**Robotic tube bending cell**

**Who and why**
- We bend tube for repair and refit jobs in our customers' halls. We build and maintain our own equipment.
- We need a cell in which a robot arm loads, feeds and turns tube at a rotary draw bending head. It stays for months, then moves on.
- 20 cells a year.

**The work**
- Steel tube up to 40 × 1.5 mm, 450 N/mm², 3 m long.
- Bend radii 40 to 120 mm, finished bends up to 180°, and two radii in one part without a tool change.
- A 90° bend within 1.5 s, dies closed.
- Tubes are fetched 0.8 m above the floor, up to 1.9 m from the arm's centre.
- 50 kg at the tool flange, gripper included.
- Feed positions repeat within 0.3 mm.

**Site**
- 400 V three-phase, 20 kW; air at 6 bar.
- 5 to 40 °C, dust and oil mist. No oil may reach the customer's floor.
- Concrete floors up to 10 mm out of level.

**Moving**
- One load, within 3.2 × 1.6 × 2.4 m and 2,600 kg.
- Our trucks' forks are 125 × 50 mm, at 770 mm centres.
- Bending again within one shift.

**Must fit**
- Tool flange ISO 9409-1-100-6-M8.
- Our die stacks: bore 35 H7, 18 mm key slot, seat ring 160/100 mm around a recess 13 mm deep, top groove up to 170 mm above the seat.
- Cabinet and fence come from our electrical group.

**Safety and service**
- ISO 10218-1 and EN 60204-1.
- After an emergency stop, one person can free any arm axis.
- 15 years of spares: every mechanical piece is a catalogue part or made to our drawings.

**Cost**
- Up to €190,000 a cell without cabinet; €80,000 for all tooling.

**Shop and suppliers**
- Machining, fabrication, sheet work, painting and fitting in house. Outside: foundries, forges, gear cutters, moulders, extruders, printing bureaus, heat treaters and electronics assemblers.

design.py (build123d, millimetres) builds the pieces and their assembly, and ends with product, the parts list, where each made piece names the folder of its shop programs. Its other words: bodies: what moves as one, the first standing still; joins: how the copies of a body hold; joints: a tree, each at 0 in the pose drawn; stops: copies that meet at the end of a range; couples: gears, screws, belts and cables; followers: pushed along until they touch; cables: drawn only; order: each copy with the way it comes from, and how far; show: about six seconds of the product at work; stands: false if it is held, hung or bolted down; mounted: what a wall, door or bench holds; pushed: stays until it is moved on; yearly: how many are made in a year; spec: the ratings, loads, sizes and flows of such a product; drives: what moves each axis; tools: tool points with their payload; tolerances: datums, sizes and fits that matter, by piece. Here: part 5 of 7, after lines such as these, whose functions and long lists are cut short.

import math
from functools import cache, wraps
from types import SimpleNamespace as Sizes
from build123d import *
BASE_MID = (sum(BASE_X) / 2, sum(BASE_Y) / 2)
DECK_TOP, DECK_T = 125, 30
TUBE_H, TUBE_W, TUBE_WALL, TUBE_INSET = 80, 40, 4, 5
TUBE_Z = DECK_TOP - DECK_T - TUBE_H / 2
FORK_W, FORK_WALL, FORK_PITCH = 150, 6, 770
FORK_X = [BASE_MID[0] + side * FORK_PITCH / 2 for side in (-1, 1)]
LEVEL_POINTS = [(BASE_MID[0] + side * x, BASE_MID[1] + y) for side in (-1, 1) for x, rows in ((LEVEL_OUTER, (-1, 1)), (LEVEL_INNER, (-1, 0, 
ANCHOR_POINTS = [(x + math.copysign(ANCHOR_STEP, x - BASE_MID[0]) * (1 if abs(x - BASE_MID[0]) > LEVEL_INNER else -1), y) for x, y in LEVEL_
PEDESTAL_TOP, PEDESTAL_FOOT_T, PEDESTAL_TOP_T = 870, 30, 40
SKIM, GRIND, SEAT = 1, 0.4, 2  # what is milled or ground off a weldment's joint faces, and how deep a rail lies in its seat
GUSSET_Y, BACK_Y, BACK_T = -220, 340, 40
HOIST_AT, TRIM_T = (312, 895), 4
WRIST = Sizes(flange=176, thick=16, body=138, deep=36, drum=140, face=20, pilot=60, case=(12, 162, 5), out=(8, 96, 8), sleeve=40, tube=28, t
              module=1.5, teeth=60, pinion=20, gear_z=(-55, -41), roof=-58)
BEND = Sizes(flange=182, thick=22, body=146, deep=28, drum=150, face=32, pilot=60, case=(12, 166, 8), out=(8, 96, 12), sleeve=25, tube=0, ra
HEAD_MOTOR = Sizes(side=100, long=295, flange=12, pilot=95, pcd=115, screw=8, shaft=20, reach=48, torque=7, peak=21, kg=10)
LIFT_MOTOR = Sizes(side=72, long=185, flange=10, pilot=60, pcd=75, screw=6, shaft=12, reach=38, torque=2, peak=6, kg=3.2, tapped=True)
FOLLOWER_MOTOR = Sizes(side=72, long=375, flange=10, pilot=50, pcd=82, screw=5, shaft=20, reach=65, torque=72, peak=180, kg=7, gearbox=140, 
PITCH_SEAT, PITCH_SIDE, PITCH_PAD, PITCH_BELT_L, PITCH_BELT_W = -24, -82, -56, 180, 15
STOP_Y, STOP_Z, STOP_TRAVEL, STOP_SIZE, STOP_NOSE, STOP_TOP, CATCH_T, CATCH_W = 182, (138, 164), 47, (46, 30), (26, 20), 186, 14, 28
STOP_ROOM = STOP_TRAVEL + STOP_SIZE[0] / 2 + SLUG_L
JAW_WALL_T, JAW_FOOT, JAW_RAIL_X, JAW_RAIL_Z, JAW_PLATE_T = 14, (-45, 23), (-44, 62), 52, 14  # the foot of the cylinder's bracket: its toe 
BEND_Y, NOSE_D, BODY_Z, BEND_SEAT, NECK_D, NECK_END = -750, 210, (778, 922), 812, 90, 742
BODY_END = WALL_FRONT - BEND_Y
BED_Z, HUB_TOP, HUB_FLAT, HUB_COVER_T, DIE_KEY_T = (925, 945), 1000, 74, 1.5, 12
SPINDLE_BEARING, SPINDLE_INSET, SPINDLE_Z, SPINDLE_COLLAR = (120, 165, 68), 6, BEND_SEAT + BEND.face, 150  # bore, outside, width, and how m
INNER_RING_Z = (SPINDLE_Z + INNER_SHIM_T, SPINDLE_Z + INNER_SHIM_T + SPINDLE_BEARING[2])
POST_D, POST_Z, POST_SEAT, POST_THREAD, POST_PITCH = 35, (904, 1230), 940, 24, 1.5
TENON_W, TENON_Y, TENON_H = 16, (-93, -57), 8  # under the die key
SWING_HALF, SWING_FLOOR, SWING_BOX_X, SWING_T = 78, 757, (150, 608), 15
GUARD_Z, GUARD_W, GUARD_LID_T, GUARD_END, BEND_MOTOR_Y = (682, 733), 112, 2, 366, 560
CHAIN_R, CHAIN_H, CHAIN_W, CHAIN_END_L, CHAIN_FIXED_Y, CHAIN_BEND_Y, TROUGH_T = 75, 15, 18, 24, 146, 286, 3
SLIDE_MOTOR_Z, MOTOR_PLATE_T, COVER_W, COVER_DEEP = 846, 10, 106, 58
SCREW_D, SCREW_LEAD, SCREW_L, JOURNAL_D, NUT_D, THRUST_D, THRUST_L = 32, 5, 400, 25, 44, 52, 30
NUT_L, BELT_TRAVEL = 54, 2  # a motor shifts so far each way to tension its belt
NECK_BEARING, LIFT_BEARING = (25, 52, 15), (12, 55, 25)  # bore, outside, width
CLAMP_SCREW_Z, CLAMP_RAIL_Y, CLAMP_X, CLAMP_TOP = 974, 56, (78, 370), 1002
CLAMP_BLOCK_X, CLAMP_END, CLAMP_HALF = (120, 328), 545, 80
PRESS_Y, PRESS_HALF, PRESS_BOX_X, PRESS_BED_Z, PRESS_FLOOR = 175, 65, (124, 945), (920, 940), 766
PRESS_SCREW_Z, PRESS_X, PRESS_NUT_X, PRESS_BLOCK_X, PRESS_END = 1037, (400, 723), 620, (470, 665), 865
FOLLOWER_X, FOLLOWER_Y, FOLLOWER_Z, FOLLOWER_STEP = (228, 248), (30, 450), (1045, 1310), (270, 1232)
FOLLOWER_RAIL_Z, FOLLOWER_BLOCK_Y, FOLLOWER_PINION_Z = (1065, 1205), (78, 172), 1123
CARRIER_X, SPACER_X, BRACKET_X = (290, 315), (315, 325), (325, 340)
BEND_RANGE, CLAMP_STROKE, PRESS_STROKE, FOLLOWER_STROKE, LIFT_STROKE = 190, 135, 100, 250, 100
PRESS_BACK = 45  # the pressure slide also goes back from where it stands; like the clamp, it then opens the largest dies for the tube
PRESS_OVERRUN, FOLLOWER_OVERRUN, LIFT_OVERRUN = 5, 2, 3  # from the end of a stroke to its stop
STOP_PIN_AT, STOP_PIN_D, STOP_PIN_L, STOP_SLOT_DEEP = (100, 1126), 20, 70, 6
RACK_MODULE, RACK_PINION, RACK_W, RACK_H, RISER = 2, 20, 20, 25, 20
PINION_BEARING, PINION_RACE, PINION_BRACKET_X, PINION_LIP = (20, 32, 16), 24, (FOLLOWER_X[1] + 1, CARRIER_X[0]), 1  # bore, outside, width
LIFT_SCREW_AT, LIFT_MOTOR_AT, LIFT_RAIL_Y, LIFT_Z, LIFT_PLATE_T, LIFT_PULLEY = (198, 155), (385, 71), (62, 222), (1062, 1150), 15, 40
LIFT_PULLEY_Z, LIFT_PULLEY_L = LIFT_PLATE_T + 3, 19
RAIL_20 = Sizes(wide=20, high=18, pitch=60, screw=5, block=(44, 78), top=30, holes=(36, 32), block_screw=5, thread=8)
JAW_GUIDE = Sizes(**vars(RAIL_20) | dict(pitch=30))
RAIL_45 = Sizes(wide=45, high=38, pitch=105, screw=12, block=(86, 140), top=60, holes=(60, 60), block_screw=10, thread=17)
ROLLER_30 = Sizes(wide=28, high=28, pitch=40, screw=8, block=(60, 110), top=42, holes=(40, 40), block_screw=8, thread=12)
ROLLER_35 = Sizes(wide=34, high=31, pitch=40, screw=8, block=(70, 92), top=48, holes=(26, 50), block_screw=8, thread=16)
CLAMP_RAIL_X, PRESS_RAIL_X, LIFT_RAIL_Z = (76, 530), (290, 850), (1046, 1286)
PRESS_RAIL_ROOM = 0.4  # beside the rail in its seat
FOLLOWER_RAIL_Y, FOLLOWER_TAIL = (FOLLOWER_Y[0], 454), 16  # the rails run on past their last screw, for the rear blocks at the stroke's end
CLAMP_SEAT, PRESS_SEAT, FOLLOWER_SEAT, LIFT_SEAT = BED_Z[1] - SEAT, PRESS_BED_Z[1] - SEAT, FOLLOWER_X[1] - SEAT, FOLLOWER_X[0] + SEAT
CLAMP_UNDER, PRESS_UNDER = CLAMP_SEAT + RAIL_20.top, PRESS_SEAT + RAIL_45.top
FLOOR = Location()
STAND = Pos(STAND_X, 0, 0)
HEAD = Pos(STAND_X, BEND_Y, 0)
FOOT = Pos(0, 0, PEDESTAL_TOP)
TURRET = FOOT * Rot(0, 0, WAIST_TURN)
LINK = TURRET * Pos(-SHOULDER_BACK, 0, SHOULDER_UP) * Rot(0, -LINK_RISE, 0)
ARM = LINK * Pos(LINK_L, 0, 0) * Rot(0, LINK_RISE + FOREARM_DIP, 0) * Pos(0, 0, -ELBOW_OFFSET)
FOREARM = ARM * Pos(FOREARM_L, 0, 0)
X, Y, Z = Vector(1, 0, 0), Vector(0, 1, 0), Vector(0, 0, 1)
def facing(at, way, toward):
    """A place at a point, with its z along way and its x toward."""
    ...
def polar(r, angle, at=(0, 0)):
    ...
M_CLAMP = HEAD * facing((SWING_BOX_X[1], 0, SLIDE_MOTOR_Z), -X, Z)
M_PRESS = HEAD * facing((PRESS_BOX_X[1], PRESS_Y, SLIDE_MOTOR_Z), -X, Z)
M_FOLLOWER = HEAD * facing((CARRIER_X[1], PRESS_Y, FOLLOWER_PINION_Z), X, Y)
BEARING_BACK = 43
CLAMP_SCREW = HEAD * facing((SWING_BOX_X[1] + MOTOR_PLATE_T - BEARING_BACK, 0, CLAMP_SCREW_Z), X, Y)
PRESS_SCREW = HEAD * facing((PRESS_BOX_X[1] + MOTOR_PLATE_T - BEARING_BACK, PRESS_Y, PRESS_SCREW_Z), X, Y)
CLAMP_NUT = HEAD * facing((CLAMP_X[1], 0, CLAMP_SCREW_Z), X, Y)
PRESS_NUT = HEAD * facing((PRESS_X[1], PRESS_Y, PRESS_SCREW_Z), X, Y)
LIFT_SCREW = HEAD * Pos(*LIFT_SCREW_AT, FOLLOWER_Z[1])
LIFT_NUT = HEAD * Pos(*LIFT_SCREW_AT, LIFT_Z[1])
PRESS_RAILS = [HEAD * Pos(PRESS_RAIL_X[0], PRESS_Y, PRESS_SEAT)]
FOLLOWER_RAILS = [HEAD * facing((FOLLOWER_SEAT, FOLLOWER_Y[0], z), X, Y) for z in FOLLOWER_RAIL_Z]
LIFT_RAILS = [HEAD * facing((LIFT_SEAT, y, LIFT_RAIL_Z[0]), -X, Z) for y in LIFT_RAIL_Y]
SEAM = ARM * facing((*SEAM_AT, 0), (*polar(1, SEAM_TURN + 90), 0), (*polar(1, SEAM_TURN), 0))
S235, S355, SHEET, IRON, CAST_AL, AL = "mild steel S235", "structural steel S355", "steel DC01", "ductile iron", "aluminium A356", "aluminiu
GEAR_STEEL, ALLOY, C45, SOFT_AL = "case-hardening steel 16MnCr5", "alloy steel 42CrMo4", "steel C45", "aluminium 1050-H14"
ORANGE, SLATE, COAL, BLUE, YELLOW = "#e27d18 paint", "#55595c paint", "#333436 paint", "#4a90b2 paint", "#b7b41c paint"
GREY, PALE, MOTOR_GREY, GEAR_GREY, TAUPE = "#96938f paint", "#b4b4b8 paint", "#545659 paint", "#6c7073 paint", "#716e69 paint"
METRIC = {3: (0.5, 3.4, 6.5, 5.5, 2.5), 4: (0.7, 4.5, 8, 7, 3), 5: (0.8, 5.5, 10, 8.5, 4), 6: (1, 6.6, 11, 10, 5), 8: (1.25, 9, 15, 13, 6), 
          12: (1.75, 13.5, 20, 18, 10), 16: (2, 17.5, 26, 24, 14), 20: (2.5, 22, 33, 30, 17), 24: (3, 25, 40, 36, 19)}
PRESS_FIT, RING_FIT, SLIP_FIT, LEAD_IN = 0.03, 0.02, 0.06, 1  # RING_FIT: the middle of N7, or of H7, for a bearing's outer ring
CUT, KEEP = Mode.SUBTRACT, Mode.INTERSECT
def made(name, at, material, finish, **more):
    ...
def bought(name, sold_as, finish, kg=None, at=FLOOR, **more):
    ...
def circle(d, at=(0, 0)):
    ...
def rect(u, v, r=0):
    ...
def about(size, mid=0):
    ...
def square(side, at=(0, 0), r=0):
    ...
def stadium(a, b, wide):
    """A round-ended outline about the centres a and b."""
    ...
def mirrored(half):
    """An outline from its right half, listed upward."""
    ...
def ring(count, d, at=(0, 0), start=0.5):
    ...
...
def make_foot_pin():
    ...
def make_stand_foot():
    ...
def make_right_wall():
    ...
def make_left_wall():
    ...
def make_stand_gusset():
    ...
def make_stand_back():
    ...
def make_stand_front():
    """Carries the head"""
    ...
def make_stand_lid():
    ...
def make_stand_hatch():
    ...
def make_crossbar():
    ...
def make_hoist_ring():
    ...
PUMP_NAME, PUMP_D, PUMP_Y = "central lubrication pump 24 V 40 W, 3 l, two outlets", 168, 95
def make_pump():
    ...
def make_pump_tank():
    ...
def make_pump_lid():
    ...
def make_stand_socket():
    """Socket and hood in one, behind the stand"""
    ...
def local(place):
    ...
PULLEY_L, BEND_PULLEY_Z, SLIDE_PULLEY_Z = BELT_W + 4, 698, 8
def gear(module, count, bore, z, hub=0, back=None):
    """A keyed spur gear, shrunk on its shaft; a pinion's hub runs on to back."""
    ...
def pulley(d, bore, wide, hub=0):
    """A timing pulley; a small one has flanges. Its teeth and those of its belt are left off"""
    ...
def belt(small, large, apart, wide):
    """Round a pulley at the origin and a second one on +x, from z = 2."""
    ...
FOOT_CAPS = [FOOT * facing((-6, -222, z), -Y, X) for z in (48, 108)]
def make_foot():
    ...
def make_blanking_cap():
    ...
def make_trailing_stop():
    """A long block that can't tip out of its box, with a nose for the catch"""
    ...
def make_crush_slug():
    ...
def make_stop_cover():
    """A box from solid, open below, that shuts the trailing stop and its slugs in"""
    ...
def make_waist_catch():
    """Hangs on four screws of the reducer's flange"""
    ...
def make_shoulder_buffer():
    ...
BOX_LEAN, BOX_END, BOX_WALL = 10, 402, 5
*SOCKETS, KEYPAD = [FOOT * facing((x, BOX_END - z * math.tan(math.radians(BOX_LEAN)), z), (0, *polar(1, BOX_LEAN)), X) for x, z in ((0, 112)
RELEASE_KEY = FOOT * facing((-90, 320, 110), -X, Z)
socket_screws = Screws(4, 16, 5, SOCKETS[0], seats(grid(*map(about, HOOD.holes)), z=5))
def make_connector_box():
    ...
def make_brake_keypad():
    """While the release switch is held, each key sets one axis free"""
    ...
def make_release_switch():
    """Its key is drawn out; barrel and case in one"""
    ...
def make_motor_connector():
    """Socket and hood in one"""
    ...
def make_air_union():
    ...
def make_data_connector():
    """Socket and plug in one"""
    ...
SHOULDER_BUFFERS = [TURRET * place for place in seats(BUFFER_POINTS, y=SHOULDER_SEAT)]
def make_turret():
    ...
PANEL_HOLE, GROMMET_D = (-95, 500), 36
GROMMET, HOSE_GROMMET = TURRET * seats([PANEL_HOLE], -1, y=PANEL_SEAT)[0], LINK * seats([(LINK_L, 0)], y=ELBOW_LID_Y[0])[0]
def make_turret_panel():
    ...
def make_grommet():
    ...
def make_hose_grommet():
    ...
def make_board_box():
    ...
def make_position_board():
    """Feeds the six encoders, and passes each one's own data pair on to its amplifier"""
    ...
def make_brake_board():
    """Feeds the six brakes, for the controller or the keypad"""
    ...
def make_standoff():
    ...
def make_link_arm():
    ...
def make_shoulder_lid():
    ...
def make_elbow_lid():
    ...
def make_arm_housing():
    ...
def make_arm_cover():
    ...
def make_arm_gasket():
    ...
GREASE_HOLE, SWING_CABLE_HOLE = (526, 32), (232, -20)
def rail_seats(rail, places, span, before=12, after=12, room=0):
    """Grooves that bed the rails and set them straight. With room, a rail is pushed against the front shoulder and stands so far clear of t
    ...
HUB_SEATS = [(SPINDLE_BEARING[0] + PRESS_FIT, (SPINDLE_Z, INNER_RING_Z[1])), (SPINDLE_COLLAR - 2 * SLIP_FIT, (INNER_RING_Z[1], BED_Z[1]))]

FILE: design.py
@made("Swing hub", HEAD, C45, GREY)
def make_swing_hub():
    """The spindle: its own bearing takes the dies' forces, and the reducer under it only the torque."""
    pilot, journal, collar, end = (BEND.pilot - SLIP_FIT) / 2, *[d / 2 for d, _ in HUB_SEATS], SPINDLE_Z - 4
    with BuildPart() as hub:
        turned([(0, end), (pilot - LEAD_IN, end), (pilot, end + LEAD_IN), (pilot, SPINDLE_Z), (journal - LEAD_IN, SPINDLE_Z), (journal, SPINDLE_Z + LEAD_IN), (journal, INNER_RING_Z[1]), (collar - LEAD_IN, INNER_RING_Z[1]),
                (collar, INNER_RING_Z[1] + LEAD_IN), (collar, BED_Z[1]), (NOSE_D / 2, BED_Z[1]), (NOSE_D / 2, HUB_TOP - 7), (NOSE_D / 2 - 7, HUB_TOP), (0, HUB_TOP)])
        mill(rect((HUB_FLAT, NOSE_D / 2 + 30), about(190), 10.5), z=(BED_Z[1] - 0.5, HUB_TOP))
        bored(POST_D, HUB_TOP - POST_SEAT, Pos(0, 0, HUB_TOP))
        mill(rect(about(TENON_W), (TENON_Y[0] - 0.5, TENON_Y[1] + 0.5), 6), z=(HUB_TOP + HUB_COVER_T - TENON_H, HUB_TOP))
        passes(hub_screws)
        tap(POST_THREAD, POST_SEAT - POST_Z[0] + 4, seats([(0, 0)], z=POST_SEAT), POST_PITCH)
        holds(key_screws, spindle_screws)
        sensor_seats = [facing((*polar(NOSE_D / 2, angle), 986), (*polar(1, angle), 0), Z) for angle in (-69, -61)]  # for a switch cam
        drill(11, 3, sensor_seats)
        tap(6, 16, sensor_seats)
    return hub.part


@made("Hub cover", HEAD, "stainless steel 304", "steel")
def make_hub_cover():
    span = dict(z=(HUB_TOP, HUB_TOP + HUB_COVER_T))
    with BuildPart() as cover:
        slab(circle(NOSE_D - 16), **span)
        slab(rect((HUB_FLAT, NOSE_D), about(NOSE_D)), CUT, **span)
        slab(circle(POST_D + 1), CUT, **span)
        slab(rect(about(TENON_W + 0.6), (TENON_Y[0] - 1, TENON_Y[1] + 1), 5), CUT, **span)
    return cover.part


@made("Die key", HEAD, S355, "zinc steel")
def make_die_key():
    """Its tenon carries the bending torque from the hub to the die."""
    under = HUB_TOP + HUB_COVER_T
    span = dict(z=(under - TENON_H, under + DIE_KEY_T))
    with BuildPart() as drive_key:
        slab(circle(58), **span)
        slab(rect(about(18), (-96, 0), 2), **span)
        slab(circle(POST_D + 0.6), CUT, **span)
        mill(rect(about(90), (-112, 45), 10.5), rect(about(TENON_W - SLIP_FIT), TENON_Y, 6), z=(under, under - TENON_H))
        passes(key_screws)
    return drive_key.part


POST_SHOULDER, POST_NUT_Z, RELIEF_L, RELIEF_DEEP, RELIEF_R = 1177, 1200, 5, 1.15, 1  # reliefs to DIN 76


@made("Tool post", HEAD, ALLOY, "steel",
      threads=[{"male": True, "d": POST_THREAD, "pitch": POST_PITCH, "from": [0, 0, a], "to": [0, 0, b]} for a, b in ((POST_Z[0], POST_SEAT - RELIEF_L), (POST_Z[1], POST_SHOULDER + RELIEF_L))])
def make_tool_post():
    """35 h9, for bend dies with a bore of 35 H7; they belong to each job and are not mounted. Its nut draws them down on the hub with 220 kN."""
    (low, high), r, t = POST_Z, POST_D / 2, POST_THREAD / 2
    relief = lambda start: [(t - RELIEF_DEEP, z, RELIEF_R) for z in (start, start + RELIEF_L)]
    with BuildPart() as post:
        turned([(0, low), (t - 1.5, low), (t, low + 1.5), (t, POST_SEAT - RELIEF_L), *relief(POST_SEAT - RELIEF_L), (r - 1, POST_SEAT), (r, POST_SEAT + 1), (r, POST_SHOULDER - 1), (r - 1, POST_SHOULDER),
                *relief(POST_SHOULDER), (t, POST_SHOULDER + RELIEF_L), (t, high - 1.5), (t - 1.5, high), (0, high)])
    return post.part


@bought("Post nut", "hexagon nut M24 x 1.5, class 10", "zinc steel", material="steel", threads=[{"male": False, "d": POST_THREAD, "pitch": POST_PITCH, "from": [0, 0, 0], "to": [0, 0, 21.5]}])
def make_post_nut():
    return make_nut_m24()


SWING_END = SWING_BOX_X[1] - SWING_T

@made("Swing side", HEAD, S355, YELLOW)
def make_swing_side():
    with BuildPart() as side:
        slab(rect((SWING_BOX_X[0], SWING_END), (SWING_FLOOR, BED_Z[0] + SKIM)), y=about(SWING_T, SIDE_Y[0]))
        mill(rect((SWING_BOX_X[0] - 15, SWING_END + 15), about(44, SIDE_Y[0]), 10.5), z=(BED_Z[0], BED_Z[0] + SKIM))
        holds(bed_screws, clamp_end_screws, only=slice(0, None, 2))
    return side.part


@made("Swing floor", HEAD, S355, GREY)
def make_swing_floor():
    span, half = dict(z=(SWING_FLOOR, SWING_FLOOR + SWING_T)), SWING_HALF - SWING_T
    with BuildPart() as floor:
        slab([(-half - 5, -half - 5, half + 5), (SWING_BOX_X[0] - 50, -half - 5), (SWING_BOX_X[0] - 10, -half), (SWING_END, -half), (SWING_END, half), (SWING_BOX_X[0] - 10, half), (SWING_BOX_X[0] - 50, half + 5), (-half - 5, half + 5, half + 5)], **span)
        slab(circle(NECK_D + 6), CUT, **span)
        slab(circle(GROMMET_D, SWING_CABLE_HOLE), CUT, **span)
        bored(NECK_D + 10, SWING_T + 0.5, Pos(0, 0, SWING_FLOOR + SWING_T))
        holds(swing_clip_screws, drum_screws, moving_end_screws, through=SWING_T)
    return floor.part


def end_frame(mid, half, x, low, high, plate_set, skim=0):
    """The motor goes in through it."""
    top, sill = high + skim, SLIDE_MOTOR_Z - 54 if low > SWING_FLOOR else low + 18
    with BuildPart() as frame:
        slab([(mid + y, z, *r) for y, z, *r in [(-half, top), (-half, low), (half, low), (half, top), (52, top), (52, sill, 4), (-52, sill, 4), (-52, top)]], x=x)
        if skim:
            mill(rect((x[0] - 15, x[1] + 15), about(2 * half + 30, mid), 10.5), z=(high, top))
        holds(plate_set, through=SWING_T)
    return frame.part


@made("Swing end", HEAD, S355, GREY)
def make_swing_end():
    return end_frame(0, SWING_HALF, (SWING_END, SWING_BOX_X[1]), SWING_FLOOR, BED_Z[0], clamp_plate_screws, SKIM)


@made("Motor plate", M_CLAMP, S235, GREY)
def make_motor_plate():
    """Its slots tension the belt"""
    with BuildPart() as plate:
        slab(rect((-58, 62), about(2 * PRESS_HALF), 3), z=(-MOTOR_PLATE_T, 0))
        slab(circle(HEAD_MOTOR.pilot + 0.3), CUT, z=(-MOTOR_PLATE_T, 0))
        for x, y in grid(PLATE_SCREW_Z, about(2 * PLATE_SCREW_Y)):
            mill(stadium((x - BELT_TRAVEL, y), (x + BELT_TRAVEL, y), 7), z=(-MOTOR_PLATE_T - 0.5, 0))
        holds(clamp_motor_screws, clamp_cover_screws, through=MOTOR_PLATE_T)
    return plate.part


def belt_cover(apart, cover_set):
    face, wall = -MOTOR_PLATE_T, 3
    with BuildPart() as cover:
        slab(stadium((0, 0), (apart, 0), COVER_W), z=(face, face - COVER_DEEP))
        fillet(cover.faces().sort_by(Axis.Z)[0].edges(), 2.5)
        slab(rect(about(36), (COVER_W / 2 - 14, PRESS_HALF + 1), 4), z=(face, face - EAR_T))
        slab(stadium((0, 0), (apart, 0), COVER_W - 2 * wall), CUT, z=(face, face - COVER_DEEP + wall))
        passes(cover_set)
    return cover.part


@made("Clamp belt cover", M_CLAMP, "PA12", "#85837f paint")
def make_clamp_belt_cover():
    return belt_cover(CLAMP_SCREW_Z - SLIDE_MOTOR_Z, clamp_cover_screws)


@made("Pressure belt cover", M_PRESS, "PA12", "#85837f paint")
def make_pressure_belt_cover():
    return belt_cover(PRESS_SCREW_Z - SLIDE_MOTOR_Z, press_cover_screws)


def guide(name, sold_as, rail, span, screws_set, kg_per_m, block_kg, tail=0):
    """A profile rail and its blocks, with their wipers."""
    long, (wide, block_l) = span[1] - span[0], rail.block
    profile = lambda play: mirrored([(rail.wide / 2 + play, -play), (rail.wide / 2 + play, 0.35 * rail.high + play), (0.38 * rail.wide + play, 0.5 * rail.high), (rail.wide / 2 + play, 0.7 * rail.high - play), (rail.wide / 2 + play, rail.high + play)])

    @bought(f"{name} rail", sold_as, "steel", kg_per_m * long / 1000, material="steel")
    def bar():
        with BuildPart() as track:
            slab(profile(0), x=(0, long + tail))
            drill(METRIC[rail.screw][2] - 0.5, screws_set.sunk, seats(rail_holes(rail, long), z=rail.high), flat=True)
            drill(METRIC[rail.screw][1], rail.high, seats(rail_holes(rail, long), z=rail.high), flat=True)
        return track.part

    @bought(f"{name} block", sold_as, "steel", block_kg, material="steel")
    def carriage():
        with BuildPart() as runner:
            slab(rect(about(wide), (0.2 * rail.high, rail.top)), x=about(block_l - 18))
            slab(rect(about(wide - 2), (0.2 * rail.high, rail.top - 1), 2), x=about(block_l))
            slab(profile(0.03), CUT, x=about(block_l))
            tap(rail.block_screw, rail.thread, seats(grid(*map(about, rail.holes)), z=rail.top))
        return runner.part

    return bar, carriage


make_clamp_rail, make_clamp_block = guide("Clamp", "profile rail guide size 20, 454 long, with two blocks", RAIL_20, CLAMP_RAIL_X, clamp_rail_screws, 2.2, 0.3)
make_pressure_rail, make_pressure_block = guide("Pressure", "profile rail guide size 45, 560 long, with two blocks", RAIL_45, PRESS_RAIL_X, press_rail_screws, 10.4, 2.7)
# The clamp leaves no room for guides ahead of the tangent point, so the front blocks carry the die on a lever. With 30 kN at the tangent point and the highest groove that the post takes (1170),
# a follower block bears 41 kN and the front lift block 42: a static safety of 1.9 and 2.0, and twice that at the rated force.
make_follower_rail, make_follower_block = guide("Follower", "roller guide size 35, 440 long, with two short blocks of 78 kN static rating", ROLLER_35, FOLLOWER_RAIL_Y, follower_rail_screws, 6.3, 1.1, FOLLOWER_TAIL)
make_lift_rail, make_lift_block = guide("Lift", "roller guide size 30, 240 long, with one block of 82 kN static rating", ROLLER_30, LIFT_RAIL_Z, lift_rail_screws, 4.4, 0.9)
make_jaw_rail, make_jaw_block = guide("Jaw", "profile rail guide size 20, 106 long, with one block for 28 kN and 220 N m at rest", JAW_GUIDE, JAW_RAIL_X, jaw_rail_screws, 2.2, 0.3)
BALL_SCREW, LIFT_BALL_SCREW = "ball screw 32 x 5, 400 long, with flanged nut and machined end", "ball screw 20 x 5, 185 long, with flanged nut and machined end"
SCREW_PULLEY_Z = BEARING_BACK + SLIDE_PULLEY_Z


@bought("Ball screw", BALL_SCREW, "steel", 2.6, material="steel", threads=[{"male": True, "d": JOURNAL_D, "pitch": 1.5, "from": [0, 0, THRUST_L], "to": [0, 0, THRUST_L + 12]}])
def make_ball_screw():
    end = SCREW_PULLEY_Z + PULLEY_L
    with BuildPart() as spindle:
        turned([(0, -SCREW_L), (SCREW_D / 2 - 1, -SCREW_L), (SCREW_D / 2, 1 - SCREW_L), (SCREW_D / 2, 0), (JOURNAL_D / 2, 0), (JOURNAL_D / 2, THRUST_L + 12), (12, THRUST_L + 12), (12, SCREW_PULLEY_Z), (10, SCREW_PULLEY_Z), (10, end - 0.8), (9.2, end), (0, end)])
        key(20, (SCREW_PULLEY_Z + 2, end - 2))
    return spindle.part


@bought("Ball nut", BALL_SCREW, "steel", 0.7, CLAMP_NUT, material="steel")
def make_ball_nut():
    with BuildPart() as ball_nut:
        turned([(SCREW_D / 2 + 0.03, -NUT_L), (NUT_D / 2 - 1, -NUT_L), ((NUT_D - SLIP_FIT) / 2, 1 - NUT_L), ((NUT_D - SLIP_FIT) / 2, 0), (37, 0), (37, 12), (SCREW_D / 2 + 0.03, 12)])
        block(about(80), about(54), (-NUT_L, 12), KEEP)
        passes(clamp_nut_screws)
    return ball_nut.part


@bought("Lock nut", "self-locking slotted nut M25 x 1.5, 38 x 7", "blackened steel", 0.03, material="steel", threads=[{"male": False, "d": JOURNAL_D, "pitch": 1.5, "from": [0, 0, 0], "to": [0, 0, 7]}])
def make_lock_nut():
    with BuildPart() as lock_nut:
        turned([(JOURNAL_D / 2, 0), (16, 0), (19, 2), (19, 7), (JOURNAL_D / 2, 7)])
        for turn in (0, 90, 180, 270):
            slab(rect((17, 20), about(5)), CUT, Rot(0, 0, turn), z=(0, 7))
    return lock_nut.part


def screw_mouth(screw_at, end):
    """Where a bearing block begins, along its screw."""
    return end - (HEAD.inverse() * screw_at).position.X


def bearing_seat(screw_at, end, cover_set):
    place, mouth = local(screw_at), screw_mouth(screw_at, end)
    bored(THRUST_D + RING_FIT, THRUST_L - mouth, place * Pos(0, 0, mouth) * Rot(180, 0, 0))
    mill(circle(44), place=place, z=(THRUST_L - 0.5, BEARING_BACK))
    holds(cover_set)


def thrust_cover(screw_at, end, cover_set):
    """Its spigot holds the bearings' outer rings on their shoulder."""
    mouth = screw_mouth(screw_at, end)
    with BuildPart() as cover:
        block(about(64), about(55), (mouth - THRUST_COVER_T, 0))
        mill(square(110, r=10.5), circle(THRUST_D - SLIP_FIT), z=(mouth, 0))
        chamfered(THRUST_D - SLIP_FIT, -mouth, FLOOR, -1)
        mill(circle(SCREW_D + 8), z=(mouth - THRUST_COVER_T - 0.5, 0))
        passes(cover_set)
    return cover.part


@made("Clamp bearing cover", CLAMP_SCREW, C45, GREY)
def make_clamp_bearing_cover():
    return thrust_cover(CLAMP_SCREW, CLAMP_END, clamp_thrust_screws)


@made("Pressure bearing cover", PRESS_SCREW, C45, GREY)
def make_pressure_bearing_cover():
    return thrust_cover(PRESS_SCREW, PRESS_END, press_thrust_screws)


def nut_seat(nut_at, long, screw_set):
    place = local(nut_at)
    bored(NUT_D, NUT_L + 2, place)
    drill(SCREW_D + 6, long - NUT_L - 2, [place * Pos(0, 0, -NUT_L - 2)], flat=True)
    holds(screw_set)


@made("Clamp bearing block", HEAD, C45, GREY)
def make_clamp_bearing_block():
    with BuildPart() as housing:
        slab(mirrored([(CLAMP_HALF, BED_Z[0]), (CLAMP_HALF, 985), (48, 985, 10.5), (24, 1010)]), x=(CLAMP_END, SWING_BOX_X[1] + MOTOR_PLATE_T))
        bearing_seat(CLAMP_SCREW, CLAMP_END, clamp_thrust_screws)
        passes(clamp_end_screws, clamp_tie_screws)
        tap(5, 8, seats([(CLAMP_END + 24, 960)], -1, y=-CLAMP_HALF))  # for a reference switch
    return housing.part


@made("Clamp carriage", HEAD, C45, GREY)
def make_clamp_carriage():
    (front, back), under, boss = CLAMP_X, CLAMP_UNDER, 285
    with BuildPart() as carriage:
        block(CLAMP_X, about(2 * CLAMP_HALF), (BED_Z[1] + 2, CLAMP_TOP))
        mill(rect((front - 15, back + 25), about(190), 10.5), rect((boss, back + 1), about(66), 4), z=(under, BED_Z[1] + 2))
        mill(rect((front - 15, boss), about(SCREW_D + 2), 10.5), z=(CLAMP_SCREW_Z + 19, under))
        nut_seat(CLAMP_NUT, back - boss + 12, clamp_nut_screws)
        passes(clamp_block_screws, holder_toe_screws)
        holds(guard_plate_screws)
        tap(10, CLAMP_TOP - BED_Z[1] + 2, holder_foot_screws.here(HOLDER_FOOT_T))
        drill(8.5, CLAMP_TOP - BED_Z[1], seats(grid(CLAMP_BLOCK_X[1:], about(2 * CLAMP_RAIL_Y)), z=CLAMP_TOP))  # clamping holes for milling
    return carriage.part


@made("Wiper guard", GUARD_PLATES[0], S235, "#5d5f60 paint")
def make_wiper_guard():
    """Shields the end wiper of a rail block."""
    with BuildPart() as guard:
        slab(rect(about(28), (-32, 8), 2), z=(0, 3))
        passes(guard_plate_screws, only=slice(2))
    return guard.part


@made("Holder foot", HEAD, C45, PALE)
def make_holder_foot():
    with BuildPart() as foot:
        slab([(51, -40), (259, -40), (267, -32), (267, 32), (259, 40), (51, 40)], z=(CLAMP_TOP, CLAMP_TOP + HOLDER_FOOT_T))
        passes(holder_screws, holder_foot_screws)
        holds(holder_toe_screws, through=HOLDER_FOOT_T)
    return foot.part


@made("Clamp holder", HEAD, C45, PALE)
def make_clamp_holder():
    """The clamp dies are keyed to its groove and screwed on."""
    low, top = CLAMP_TOP + HOLDER_FOOT_T, 1210
    with BuildPart() as holder:
        slab([(66, low), (208, low), (107, top), (66, top)], y=about(56))
        mill(rect((135, 200), (1097, 1159), 6), y=(-14, -28))
        mill(rect(about(22), (low - 14, top + 14), 6), x=(78, 66))
        holds(holder_screws)
        tap(12, 20, seats([(0, 1085)], -1, x=78))  # for the dies
        drill(10.3, 66, seats(grid((0,), (1160, 1185)), -1, x=78), tap=12, tap_depth=20)
    return holder.part


PRESS_FRAME_X = (PRESS_BOX_X[1] - SWING_T, PRESS_BOX_X[1])
PRESS_SIDE_Y = about(2 * PRESS_HALF - 10, PRESS_Y)


@made("Pressure root", HEAD, S355, GREY)
def make_pressure_root():
    with BuildPart() as root:
        span = dict(x=(NOSE_D / 2 - SKIM, PRESS_BOX_X[0]))
        slab(rect(about(194, PRESS_Y), (BODY_Z[0] + 2, PRESS_BED_Z[0]), 4), **span)
        slab(circle(40, (PRESS_Y, 850)), CUT, **span)
        mill(rect(about(224, PRESS_Y), (BODY_Z[0] - 13, PRESS_BED_Z[0] + 15), 10.5), x=(NOSE_D / 2, NOSE_D / 2 - SKIM))
        passes(root_screws)
        drill(12, 23, seats(ROOT_PINS, -1, x=NOSE_D / 2), ream=True)
    return root.part


@made("Pressure side", HEAD, S355, BLUE)
def make_pressure_side():
    with BuildPart() as side:
        slab(rect((PRESS_BOX_X[0], PRESS_FRAME_X[0]), (PRESS_FLOOR + 12, PRESS_BED_Z[0])), y=about(10, PRESS_SIDE_Y[0]))
    return side.part


@made("Pressure floor", HEAD, S355, GREY)
def make_pressure_floor():
    with BuildPart() as floor:
        slab(rect(PRESS_BOX_X, about(2 * PRESS_HALF, PRESS_Y)), z=(PRESS_FLOOR, PRESS_FLOOR + 12))
    return floor.part


@made("Pressure end", HEAD, S355, GREY)
def make_pressure_end():
    return end_frame(PRESS_Y, PRESS_HALF + 1, PRESS_FRAME_X, PRESS_FLOOR + 12, PRESS_BED_Z[0], press_plate_screws)


@made("Pressure bed", HEAD, S355, GREY)
def make_pressure_bed():
    with BuildPart() as bed:
        slab(rect(PRESS_BOX_X, about(2 * PRESS_HALF, PRESS_Y)), z=PRESS_BED_Z)
        rail_seats(RAIL_45, PRESS_RAILS, PRESS_RAIL_X, 12, 30, PRESS_RAIL_ROOM)
        mill(rect((PRESS_END - 0.5, PRESS_BOX_X[1] + 15), about(2 * PRESS_HALF + 30, PRESS_Y), 10.5), z=(PRESS_SEAT, PRESS_BED_Z[1]))
        mill(rect((STOP_BLOCK.x[0], STOP_BLOCK.x[1] + 0.1), about(2 * PRESS_HALF + 30, PRESS_Y), 10.5), z=(PRESS_SEAT, PRESS_BED_Z[1]))
        holds(press_rail_screws, press_end_screws, stop_block_screws, through=PRESS_SEAT - PRESS_BED_Z[0])
        drill(12, 22, seats(BLOCK_PINS, z=PRESS_SEAT), ream=True)
    return bed.part


@made("Stop block", HEAD, S355, GREY)
def make_stop_block():
    """Keeps the pressure slide on its rail"""
    with BuildPart() as stop:
        block(STOP_BLOCK.x, STOP_BLOCK.y, STOP_BLOCK.z)
        passes(stop_block_screws)
        tap(8, 14, [local(PRESS_BUFFER)])
    return stop.part


@made("Pressure bearing block", HEAD, C45, GREY)
def make_pressure_bearing_block():
    with BuildPart() as housing:
        slab([(PRESS_Y + y, z) for y, z in mirrored([(53, PRESS_SEAT), (53, 1052), (26, 1078)])], x=(PRESS_END, PRESS_BOX_X[1] + MOTOR_PLATE_T))
        bearing_seat(PRESS_SCREW, PRESS_END, press_thrust_screws)
        passes(press_end_screws)
        tap(5, 8, seats(grid((PRESS_END + 26,), (951, 1026)), -1, y=PRESS_Y - 53))  # for a reference switch
        drill(12, 25, seats(BLOCK_PINS, -1, z=PRESS_SEAT), ream=True)
    return housing.part


@made("Pressure carriage", HEAD, C45, "#a3a2b0 paint")
def make_pressure_carriage():
    with BuildPart() as carriage:
        block(PRESS_X, about(114, PRESS_Y), (PRESS_UNDER, 1078))
        mill(rect((PRESS_X[0] - 15, PRESS_NUT_X), about(144, PRESS_Y), 10.5), z=(CHEEK_FLOOR, 1078))
        nut_seat(PRESS_NUT, PRESS_X[1] - PRESS_NUT_X + 0.5, press_nut_screws)
        passes(*press_block_screws, base_screws)
        drill(12, CHEEK_FLOOR - PRESS_UNDER + 4, seats(BASE_PINS, z=CHEEK_FLOOR), ream=True)
        holds(press_clip_screws)
        tap(8, 10, seats([(PRESS_X[1] - 15, PRESS_Y)], z=1078))  # for a lifting eye
    return carriage.part


BRACKET_Y, BRACKET_Z, WEB_TOP = (35, 320), (1035, 1180), 1068


@made("Bracket cheek", HEAD, S355, YELLOW)
def make_bracket_cheek():
    with BuildPart() as cheek:
        slab([(BRACKET_X[1], CHEEK_FLOOR), (PRESS_NUT_X, CHEEK_FLOOR), (PRESS_NUT_X, WEB_TOP + 8), (595, WEB_TOP + 8, 10), (415, BRACKET_Z[1], 10), (BRACKET_X[1], BRACKET_Z[1])], y=about(CHEEK_T, CHEEK_Y[0]))
    return cheek.part


@made("Bracket base", HEAD, S355, YELLOW)
def make_bracket_base():
    """Welded between the cheeks, and screwed and pinned to the carriage"""
    with BuildPart() as base:
        span = dict(z=(CHEEK_FLOOR, CHEEK_FLOOR + BRACKET_BASE_T))
        slab(rect((PRESS_X[0], PRESS_NUT_X), (CHEEK_Y[0] + CHEEK_T / 2, CHEEK_Y[1] - CHEEK_T / 2)), **span)
        slab(stadium((514 - PRESS_BACK, PRESS_Y), (PRESS_NUT_X, PRESS_Y), SCREW_D + 4), CUT, **span)
        drill(19, BRACKET_BASE_T + 1, press_block_screws[0].here(-press_block_screws[0].sunk - BRACKET_BASE_T))
        holds(base_screws, through=BRACKET_BASE_T)
        drill(12, BRACKET_BASE_T + 4, seats(BASE_PINS, -1, z=CHEEK_FLOOR), ream=True)
    return base.part


@made("Bracket web", HEAD, S355, YELLOW)
def make_bracket_web():
    with BuildPart() as web:
        slab(rect((530, PRESS_NUT_X), (CHEEK_Y[0] + CHEEK_T / 2, CHEEK_Y[1] - CHEEK_T / 2)), z=(WEB_TOP - 10, WEB_TOP))
    return web.part


def gearbox_plate(x, y, slots=()):
    with BuildPart() as plate:
        slab(rect(y, BRACKET_Z, 3), x=x)
        slab(square(FOLLOWER_MOTOR.side + 4, (PRESS_Y, FOLLOWER_PINION_Z), 6), CUT, x=x)
        for ends in slots:
            mill(stadium(*ends, 12), x=(x[0] - 0.5, x[1]))
        passes(bracket_screws, below=BRACKET_X[1] - x[1])
    return plate.part


@made("Bracket plate", HEAD, S355, YELLOW)
def make_bracket_plate():
    return gearbox_plate(BRACKET_X, BRACKET_Y, [grid((50,), (1110, 1138))])


@made("Bracket spacer", HEAD, S235, "#a3a2b0 paint")
def make_bracket_spacer():
    return gearbox_plate(SPACER_X, BRACKET_Y)


RIBS = [HEAD * facing((BRACKET_X[1], CHEEK_Y[0] - CHEEK_T / 2, 1057), -Z, X), HEAD * facing((BRACKET_X[1], CHEEK_Y[1] + CHEEK_T / 2, 1166), Z, X)]


@made("Bracket rib", RIBS[0], S355, YELLOW)
def make_bracket_rib():
    with BuildPart() as rib:
        slab([(0, 0), (66, 0), (66, 12), (22, 24, 20), (14, 84), (0, 84)], z=(0, 12))
    return rib.part


@made("Follower carrier", HEAD, S355, PALE)
def make_follower_carrier():
    with BuildPart() as carrier:
        slab(rect((FOLLOWER_Y[0], 340), (FOLLOWER_RAIL_Z[0] - 36, FOLLOWER_RAIL_Z[1] + 36), 2), x=CARRIER_X)
        bored(FOLLOWER_MOTOR.pilot, CARRIER_X[1] - CARRIER_X[0] + 0.5, local(M_FOLLOWER))
        for z in FOLLOWER_RAIL_Z:
            mill(rect((FOLLOWER_Y[0] - 15, FOLLOWER_BLOCK_Y[1] + 60), about(ROLLER_35.block[0] + 30.2, z + math.copysign(15, z - FOLLOWER_PINION_Z)), 10.5), x=(FOLLOWER_SEAT + ROLLER_35.top, CARRIER_X[0]))
        passes(follower_block_screws)
        holds(bracket_screws, through=25)
        holds(follower_motor_screws, pinion_bracket_screws)
        drill(8, CARRIER_X[1] - CARRIER_X[0] + 3, seats(PINION_PINS, x=CARRIER_X[1]), ream=True)  # right through, and on into the pinion's bracket, with the two bores lined up on a mandrel
        drill(8, 26, seats(grid([y + step for y in FOLLOWER_BLOCK_Y for step in about(ROLLER_35.holes[0])], FOLLOWER_RAIL_Z[1:]), x=CARRIER_X[1]))  # to grease the blocks
        drill(STOP_PIN_D, 30, seats([STOP_PIN_AT], x=CARRIER_X[1]), ream=True)
    return carrier.part


@made("Follower plate", HEAD, S355, PALE)
def make_follower_plate():
    (front, back), (low, high), (step_y, step_z) = FOLLOWER_Y, FOLLOWER_Z, FOLLOWER_STEP
    with BuildPart() as plate:
        slab([(front, low), (back, low), (back, step_z), (step_y, step_z, 25), (step_y, high), (front, high)], x=FOLLOWER_X)
        rail_seats(ROLLER_35, FOLLOWER_RAILS, FOLLOWER_RAIL_Y)
        rail_seats(ROLLER_30, LIFT_RAILS, LIFT_RAIL_Z)
        (y, z), play = STOP_PIN_AT, 0.5
        mill(stadium((y - FOLLOWER_OVERRUN + play, z), (y + FOLLOWER_STROKE + FOLLOWER_OVERRUN - play, z), STOP_PIN_D + 2 * play), x=(FOLLOWER_X[1] - STOP_SLOT_DEEP, FOLLOWER_X[1]))
        holds(follower_rail_screws, lift_rail_screws, lift_stop_screws, rack_screws, lift_wall_screws, strip_screws)
        tap(5, 8, seats(grid((step_y - 10,), (high - 40, high - 26, high - 12)), x=FOLLOWER_X[1]))  # for a cable holder
        drill(9, 21, seats([*grid((130, 180), (1232,)), *grid((105, 330), (1090,))], x=FOLLOWER_X[1]))  # clamping holes for milling
    return plate.part


@made("Follower strip", HEAD, S235, YELLOW)
def make_follower_strip():
    with BuildPart() as strip:
        slab(rect(about(22, sum(FOLLOWER_X) / 2), (FOLLOWER_STEP[0] + 26, FOLLOWER_Y[1]), 2), z=(FOLLOWER_STEP[1], FOLLOWER_STEP[1] + TRIM_T))
        passes(strip_screws)
    return strip.part


RACK_X = (FOLLOWER_Y[0] - PRESS_Y, FOLLOWER_Y[1] - PRESS_Y)


@made("Rack", RACK, C45, "steel")
def make_rack():
    m, pitch = RACK_MODULE, math.pi * RACK_MODULE
    half = lambda z: pitch / 4 + 0.03 * m + z * math.tan(math.radians(20))
    with BuildPart() as rack:
        block(RACK_X, about(RACK_W), (m - RACK_H, m))
        machined()
        gap = slab([(-half(m), m), (-half(-1.25 * m), -1.25 * m), (half(-1.25 * m), -1.25 * m), (half(m), m)], Mode.PRIVATE, y=about(RACK_W))[2].solid()
        add([Pos(k * pitch, 0, 0) * gap for k in range(math.floor(RACK_X[0] / pitch), math.ceil(RACK_X[1] / pitch) + 1)], mode=CUT)
        passes(rack_screws)
    return rack.part


@made("Rack riser", HEAD, S235, PALE)
def make_rack_riser():
    """Stands the rack off the plate, to leave room for the pinion's bearing"""
    with BuildPart() as riser:
        block((FOLLOWER_X[1], FOLLOWER_X[1] + RISER), FOLLOWER_Y, about(RISER, RACK_SCREW_Z))
        drill(METRIC[rack_screws.size][1], RISER + 0.5, rack_screws.here(RACK_W))
    return riser.part


@made("Rack pinion", FLOOR, GEAR_STEEL, "steel")
def make_rack_pinion():
    end = FOLLOWER_MOTOR.journal - FOLLOWER_MOTOR.reach
    return gear(RACK_MODULE, RACK_PINION, FOLLOWER_MOTOR.shaft, (end, end + RACK_W), 33, -3)


PINION_SUPPORT = HEAD * facing((PINION_BRACKET_X[0] + PINION_LIP, PRESS_Y, FOLLOWER_PINION_Z), X, Y)


@bought("Pinion inner ring", "hardened and ground inner ring IR 20 x 24 x 16", "steel", material="steel")
def make_pinion_inner_ring():
    """Shrunk on the shaft at the bench, like the pinion; its lead-in then slides into the needles"""
    with BuildPart() as race:
        turned(sleeve(PINION_BEARING[0], PINION_RACE, (0, PINION_BEARING[2]), 0.5))
    return race.part


@bought("Pinion outer ring", "needle roller bearing NK 24/16 without inner ring, 24 x 32 x 16, 24 kN static, greased", "steel", material="steel")
def make_pinion_outer_ring():
    with BuildPart() as race:
        turned(sleeve(PINION_RACE + SLIP_FIT, PINION_BEARING[1], (0, PINION_BEARING[2]), 0.3))
    return race.part


@made("Pinion bracket", HEAD, C45, PALE)
def make_pinion_bracket():
    """Carries the gear shaft's end beyond the pinion. Of the teeth's 9 kN at the peak it takes 6.5, and leaves the gearbox 2.5"""
    (front, back), bridge, tips = PINION_BRACKET_X, PINION_BRACKET_X[0] + PINION_LIP + PINION_BEARING[2], FOLLOWER_PINION_Z + RACK_MODULE * (RACK_PINION / 2 - 1)
    with BuildPart() as bracket:
        block(PINION_BRACKET_X, about(122, PRESS_Y), about(42, FOLLOWER_PINION_Z))
        mill(rect(about(50, PRESS_Y), about(72, FOLLOWER_PINION_Z), 10.5), x=(bridge, back))
        mill(rect(about(152, PRESS_Y), (tips - 2, tips + 24), 10.5), x=(bridge, back))
        bored(PINION_BEARING[1] - PRESS_FIT, PINION_BEARING[2], local(PINION_SUPPORT) * Pos(0, 0, PINION_BEARING[2]))
        mill(circle(PINION_BEARING[1] - 4), place=local(PINION_SUPPORT), z=(PINION_BEARING[2] + 0.5, -PINION_LIP))
        passes(pinion_bracket_screws)
        drill(8, 11, seats(PINION_PINS, x=back), ream=True)
    return bracket.part


LIFT_PLATE_Z = (FOLLOWER_Z[1], FOLLOWER_Z[1] + LIFT_PLATE_T)
LIFT_APART, LIFT_WAY = math.dist(LIFT_SCREW_AT, LIFT_MOTOR_AT), (Vector(*LIFT_MOTOR_AT) - Vector(*LIFT_SCREW_AT)).normalized()
LIFT_SLACK, LIFT_TAUT = 4, 1  # how far the motor shifts to let its belt on, and to tension it

@made("Lift plate", HEAD, S355, GEAR_GREY)
def make_lift_plate():
    low, high = LIFT_PLATE_Z
    slot = lambda at, wide: stadium(*[tuple(Vector(*at) + LIFT_WAY * shift)[:2] for shift in (-LIFT_SLACK, LIFT_TAUT)], wide)
    with BuildPart() as plate:
        slab([(160, 190, 25), (160, 125, 25), (FOLLOWER_X[1] - 4, 38, 5), (425, 30, 4), (425, 112, 4), (232, 198, 25)], z=LIFT_PLATE_Z)
        slab(circle(30, LIFT_SCREW_AT), CUT, z=LIFT_PLATE_Z)
        slab(slot(LIFT_MOTOR_AT, 30), CUT, z=LIFT_PLATE_Z)
        mill(slot(LIFT_MOTOR_AT, LIFT_MOTOR.pilot + 0.2), z=(low + 3.5, low))
        for at in ring(4, LIFT_MOTOR.pcd, LIFT_MOTOR_AT):
            mill(slot(at, 11), z=(high - lift_motor_screws.sunk, high))
            mill(slot(at, 6.6), z=(low - 0.5, high - lift_motor_screws.sunk))
        holds(lift_bearing_screws, lift_cover_screws, through=LIFT_PLATE_T)
        drill(9, LIFT_PLATE_T + 1, seats([(280, 55), (262, 168)], z=high))  # clamping holes for milling
    return plate.part


@made("Lift wall", HEAD, S355, YELLOW)
def make_lift_wall():
    with BuildPart() as wall:
        slab(rect((40, 132), (1244, FOLLOWER_Z[1])), x=(FOLLOWER_X[1], FOLLOWER_X[1] + 8))
        passes(lift_wall_screws)
    return wall.part


@made("Lift gusset", HEAD, S355, YELLOW)
def make_lift_gusset():
    x = FOLLOWER_X[1] + 8
    with BuildPart() as gusset:
        slab([(x, 1244), (x + 12, 1244), (x + 86, FOLLOWER_Z[1] - 10), (x + 86, FOLLOWER_Z[1]), (x, FOLLOWER_Z[1])], y=about(8, 78))
    return gusset.part


@made("Lift belt cover", HEAD, "PETG", "clear")
def make_lift_belt_cover():
    low = LIFT_PLATE_Z[1]
    with BuildPart() as cover:
        slab(stadium(LIFT_SCREW_AT, LIFT_MOTOR_AT, 66), z=(low, low + LIFT_COVER_H))
        chamfer(cover.edges().group_by(Axis.Z)[-1], 2)  # a round edge would overhang the printer's bed
        slab(stadium(LIFT_SCREW_AT, LIFT_MOTOR_AT, 60), CUT, z=(low, low + LIFT_COVER_H - 3))
        for place in lift_cover_screws.here():
            slab(circle(14), place=place, z=(-LIFT_COVER_H, 0))
        passes(lift_cover_screws)
    return cover.part


LIFT_BELT = HEAD * facing((*LIFT_SCREW_AT, FOLLOWER_Z[1] + LIFT_PULLEY_Z), Z, LIFT_WAY)


@bought("Lift pulley", "timing pulley HTD 5M, 26 teeth, 15 wide, bore 12 keyed", "aluminium", 0.06, material="aluminium")
def make_lift_pulley():
    return pulley(LIFT_PULLEY, 12, 15, 3)


@bought("Lift belt", "timing belt HTD 5M, 540 long, 15 wide", "#c98f86 plastic", 0.03, material="TPU")
def make_lift_belt():
    return belt(LIFT_PULLEY, LIFT_PULLEY, LIFT_APART, 15)


LIFT_KEY_Z = LIFT_PULLEY_Z + 9


@bought("Lift key", "parallel key DIN 6885 A 4 x 4 x 14", "steel", material="steel")
def make_lift_key():
    """It goes in after the bearing and its spacer"""
    with BuildPart() as feather:
        slab(stadium((0, -5), (0, 5), 4), x=(3.5, 7.5))
    return feather.part


@bought("Lift screw", LIFT_BALL_SCREW, "steel", 0.55, LIFT_SCREW, material="steel")
def make_lift_screw():
    seat, end = -LIFT_BEARING[2], LIFT_PULLEY_Z + LIFT_PULLEY_L - 0.5
    with BuildPart() as spindle:
        turned([(0, seat - 185), (10, seat - 185), (10, seat), (6, seat), (6, end - 0.6), (5.4, end), (0, end)])
        slab(stadium((0, LIFT_KEY_Z - 5), (0, LIFT_KEY_Z + 5), 4), CUT, x=(3.5, 7))
        holds(lift_end_screws)
    return spindle.part


@bought("Lift spacer", "spacer sleeve 12.2 x 20 x 15", "steel", material="steel")
def make_lift_spacer():
    """The end screw clamps the bearing's inner ring through it and the pulley"""
    return washer(12.2, 20, LIFT_PLATE_T)


@bought("Lift nut", LIFT_BALL_SCREW, "steel", 0.25, LIFT_NUT, material="steel")
def make_lift_nut():
    with BuildPart() as ball_nut:
        turned([(10.03, -40), (15.5, -40), (16.5 - SLIP_FIT / 2, -39), (16.5 - SLIP_FIT / 2, 0), (26, 0), (26, 8), (10.03, 8)])
        passes(lift_nut_screws)
    return ball_nut.part


@made("Pressure die holder", HEAD, C45, GEAR_GREY)
def make_pressure_die_holder():
    """The pressure dies are keyed to its groove and screwed on."""
    front, seat = 158, LIFT_SEAT - ROLLER_30.top
    with BuildPart() as holder:
        block((front, FOLLOWER_X[0] - 4), (32, 275), LIFT_Z)
        for y in LIFT_RAIL_Y:
            mill(rect(about(104, y + math.copysign(18, y - LIFT_SCREW_AT[1])), about(120, sum(LIFT_Z) / 2), 10.5), x=(seat, FOLLOWER_X[0] - 4))
        mill(rect((17, 290), about(14, sum(LIFT_Z) / 2), 6), x=(front + 5, front))
        bored(33, 42, local(LIFT_NUT))
        drill(23, LIFT_Z[1] - LIFT_Z[0] + 1, seats([LIFT_SCREW_AT], z=LIFT_Z[1]))
        passes(lift_block_screws)
        holds(lift_nut_screws)
        tap(10, 15, seats(grid(about(80, LIFT_SCREW_AT[1]), (sum(LIFT_Z) / 2,)), -1, x=front + 5))  # for the dies
    return holder.part


# ---------------------------------------------------------------- the cell
SIDES, QUARTER, HALF = (-1, 1), Rot(0, 0, 90), Rot(0, 0, 180)
OUTER_TUBE_X = (FORK_PITCH + FORK_W + OUTER_TUBE_L + TUBE_W - 4) / 2
PITCH_BELT = FOREARM * facing((-PITCH_BELT_L, PITCH_SEAT + WRIST.gear_z[1], 0), -Y, X)
BEND_BELT = HEAD * facing((0, BEND_MOTOR_Y, BEND_PULLEY_Z), Z, -Y)
SLIDE_BELTS = [motor * Pos(0, 0, -MOTOR_PLATE_T - SLIDE_PULLEY_Z) * Rot(180, 0, 0) for motor in (M_CLAMP, M_PRESS)]
BALL_SCREWS = [CLAMP_SCREW, PRESS_SCREW]
TRAILING_STOP = FOOT * Pos(0, STOP_Y, STOP_Z[0])
DOWELS = [*seats(BLOCK_PINS, z=PRESS_BED_Z[0]), *seats(BODY_PINS, y=BODY_END - 20), *seats(ROOT_PINS, x=NOSE_D / 2 - 21), *seats(BASE_PINS, z=CHEEK_FLOOR - 20)]

if __name__ == "__main__":
    assembly = Compound(children=[
        FLOOR * make_deck(),  # Deck-1
        FLOOR * make_pedestal_pad(),  # Pedestal pad-1
        FLOOR * make_stand_pad(),  # Stand pad-1
        *[Pos(x, BASE_MID[1], TUBE_Z) * QUARTER * make_fork_tube() for x in FORK_X],  # Fork tube
        *[Pos(x - side * TUBE_W / 2, BASE_MID[1], TUBE_Z) * QUARTER * make_end_tube() for side, x in zip(SIDES, FRAME_X)],  # End tube
        *[Pos(BASE_MID[0] + side * OUTER_TUBE_X, y, TUBE_Z) * make_outer_tube() for side in SIDES for y in RAIL_Y],  # Outer tube
        *[Pos(BASE_MID[0], y, TUBE_Z) * make_middle_tube() for y in RAIL_Y],  # Middle tube
        *[Pos(x - side * 2, y, TUBE_Z) * make_tube_cap() for side, x in zip(SIDES, FRAME_X) for y in RAIL_Y],  # Tube cap
        *[facing((*at, 0), Z, Vector(*stud) - Vector(*at)) * make_floor_plate() for at, stud in zip(LEVEL_POINTS, ANCHOR_POINTS)],  # Floor plate
        *[Pos(*at) * make_levelling_screw() for at in LEVEL_POINTS],  # Levelling screw
        *[Pos(*at, DECK_TOP) * make_washer_m24() for at in LEVEL_POINTS],  # Washer M24
        *[Pos(*at, DECK_TOP + 4) * make_nut_m24() for at in LEVEL_POINTS],  # Nut M24
        *[Pos(*at) * make_stud() for at in ANCHOR_POINTS],  # Stud
        *[Pos(*at, DECK_TOP) * make_washer_m20() for at in ANCHOR_POINTS],  # Washer M20
        *[Pos(*at, DECK_TOP + 3) * make_nut_m20() for at in ANCHOR_POINTS],  # Nut M20
        FLOOR * make_pedestal_foot(),  # Pedestal foot-1
        *[place * make_pedestal_shell() for place in (FLOOR, HALF)],  # Pedestal shell
        FLOOR * make_pedestal_top(),  # Pedestal top-1
        *[Pos(*at, PEDESTAL_TOP - 15) * make_foot_pin() for at in FOOT_PINS],  # Foot pin
        STAND * make_stand_foot(),  # Stand foot-1
        STAND * make_right_wall(),  # Right wall-1
        STAND * make_left_wall(),  # Left wall-1
        *[STAND * Pos(0, GUSSET_Y, 0) * place * make_stand_gusset() for place in (FLOOR, HALF)],  # Stand gusset
        STAND * make_stand_back(),  # Stand back-1
        STAND * make_stand_front(),  # Stand front-1
        STAND * make_stand_lid(),  # Stand lid-1
        STAND * make_stand_hatch(),  # Stand hatch-1
        *[place * make_crossbar() for place in BARS],  # Crossbar
        *[place * make_hoist_ring() for place in HOISTS],  # Hoist ring
        PUMP * make_pump(),  # Pump-1
        PUMP * Pos(0, PUMP_Y, 0) * make_pump_tank(),  # Pump tank-1
        PUMP * Pos(0, PUMP_Y, 0) * make_pump_lid(),  # Pump lid-1
        STAND_SOCKET * make_stand_socket(),  # Stand socket-1

        FOOT * make_foot(),  # Foot-1
        *[place * make_blanking_cap() for place in FOOT_CAPS],  # Blanking cap
        TRAILING_STOP * make_trailing_stop(),  # Trailing stop-1
        *[FOOT * facing((side * STOP_ROOM, STOP_Y, sum(STOP_Z) / 2), -side * X, Z) * make_crush_slug() for side in SIDES],  # Crush slug
        FOOT * make_stop_cover(),  # Stop cover-1
        TURRET * make_waist_catch(),  # Waist catch-1
        *[place * make_shoulder_buffer() for place in SHOULDER_BUFFERS],  # Shoulder buffer
        FOOT * make_connector_box(),  # Connector box-1
        KEYPAD * make_brake_keypad(),  # Brake keypad-1
        *[place * Pos(0, 0, TOOTHED_T) * make_earth_lug() for place in EARTHS],  # Earth lug
        *[place * make_toothed_washer() for place in EARTHS],  # Toothed washer
        SOCKETS[0] * make_motor_connector(),  # Motor connector-1
        SOCKETS[1] * make_data_connector(),  # Data connector-1
        SOCKETS[2] * make_air_union(),  # Air union-1
        *[place * Pos(0, 0, -each.grip - wall) * Rot(180, 0, 0) * make_nut_m4() for each, wall in ((socket_screws, BOX_WALL), (fixed_end_screws, TROUGH_T)) for place in each.places],  # Nut M4
        RELEASE_KEY * make_release_switch(),  # Release switch-1
        *[place * Pos(0, 0, -BOX_WALL) * Rot(180, 0, 0) * make_panel_nut() for place in (SOCKETS[1], RELEASE_KEY, SOCKETS[2])],  # Panel nut
        TURRET * make_turret(),  # Turret-1
        TURRET * make_turret_panel(),  # Turret panel-1
        GROMMET * make_grommet(),  # Grommet-1
        TURRET * make_board_box(),  # Board box-1
        POSITION_BOARD * make_position_board(),  # Position board-1
        BRAKE_BOARD * make_brake_board(),  # Brake board-1
        *[place * make_standoff() for place in STANDOFFS],  # Standoff
        LINK * make_link_arm(),  # Link arm-1
        LINK * make_shoulder_lid(),  # Shoulder lid-1
        LINK * make_elbow_lid(),  # Elbow lid-1
        HOSE_GROMMET * make_hose_grommet(),  # Hose grommet-1
        ARM * make_arm_housing(),  # Arm housing-1
        SEAM * make_arm_gasket(),  # Arm gasket-1
        SEAM * make_arm_cover(),  # Arm cover-1
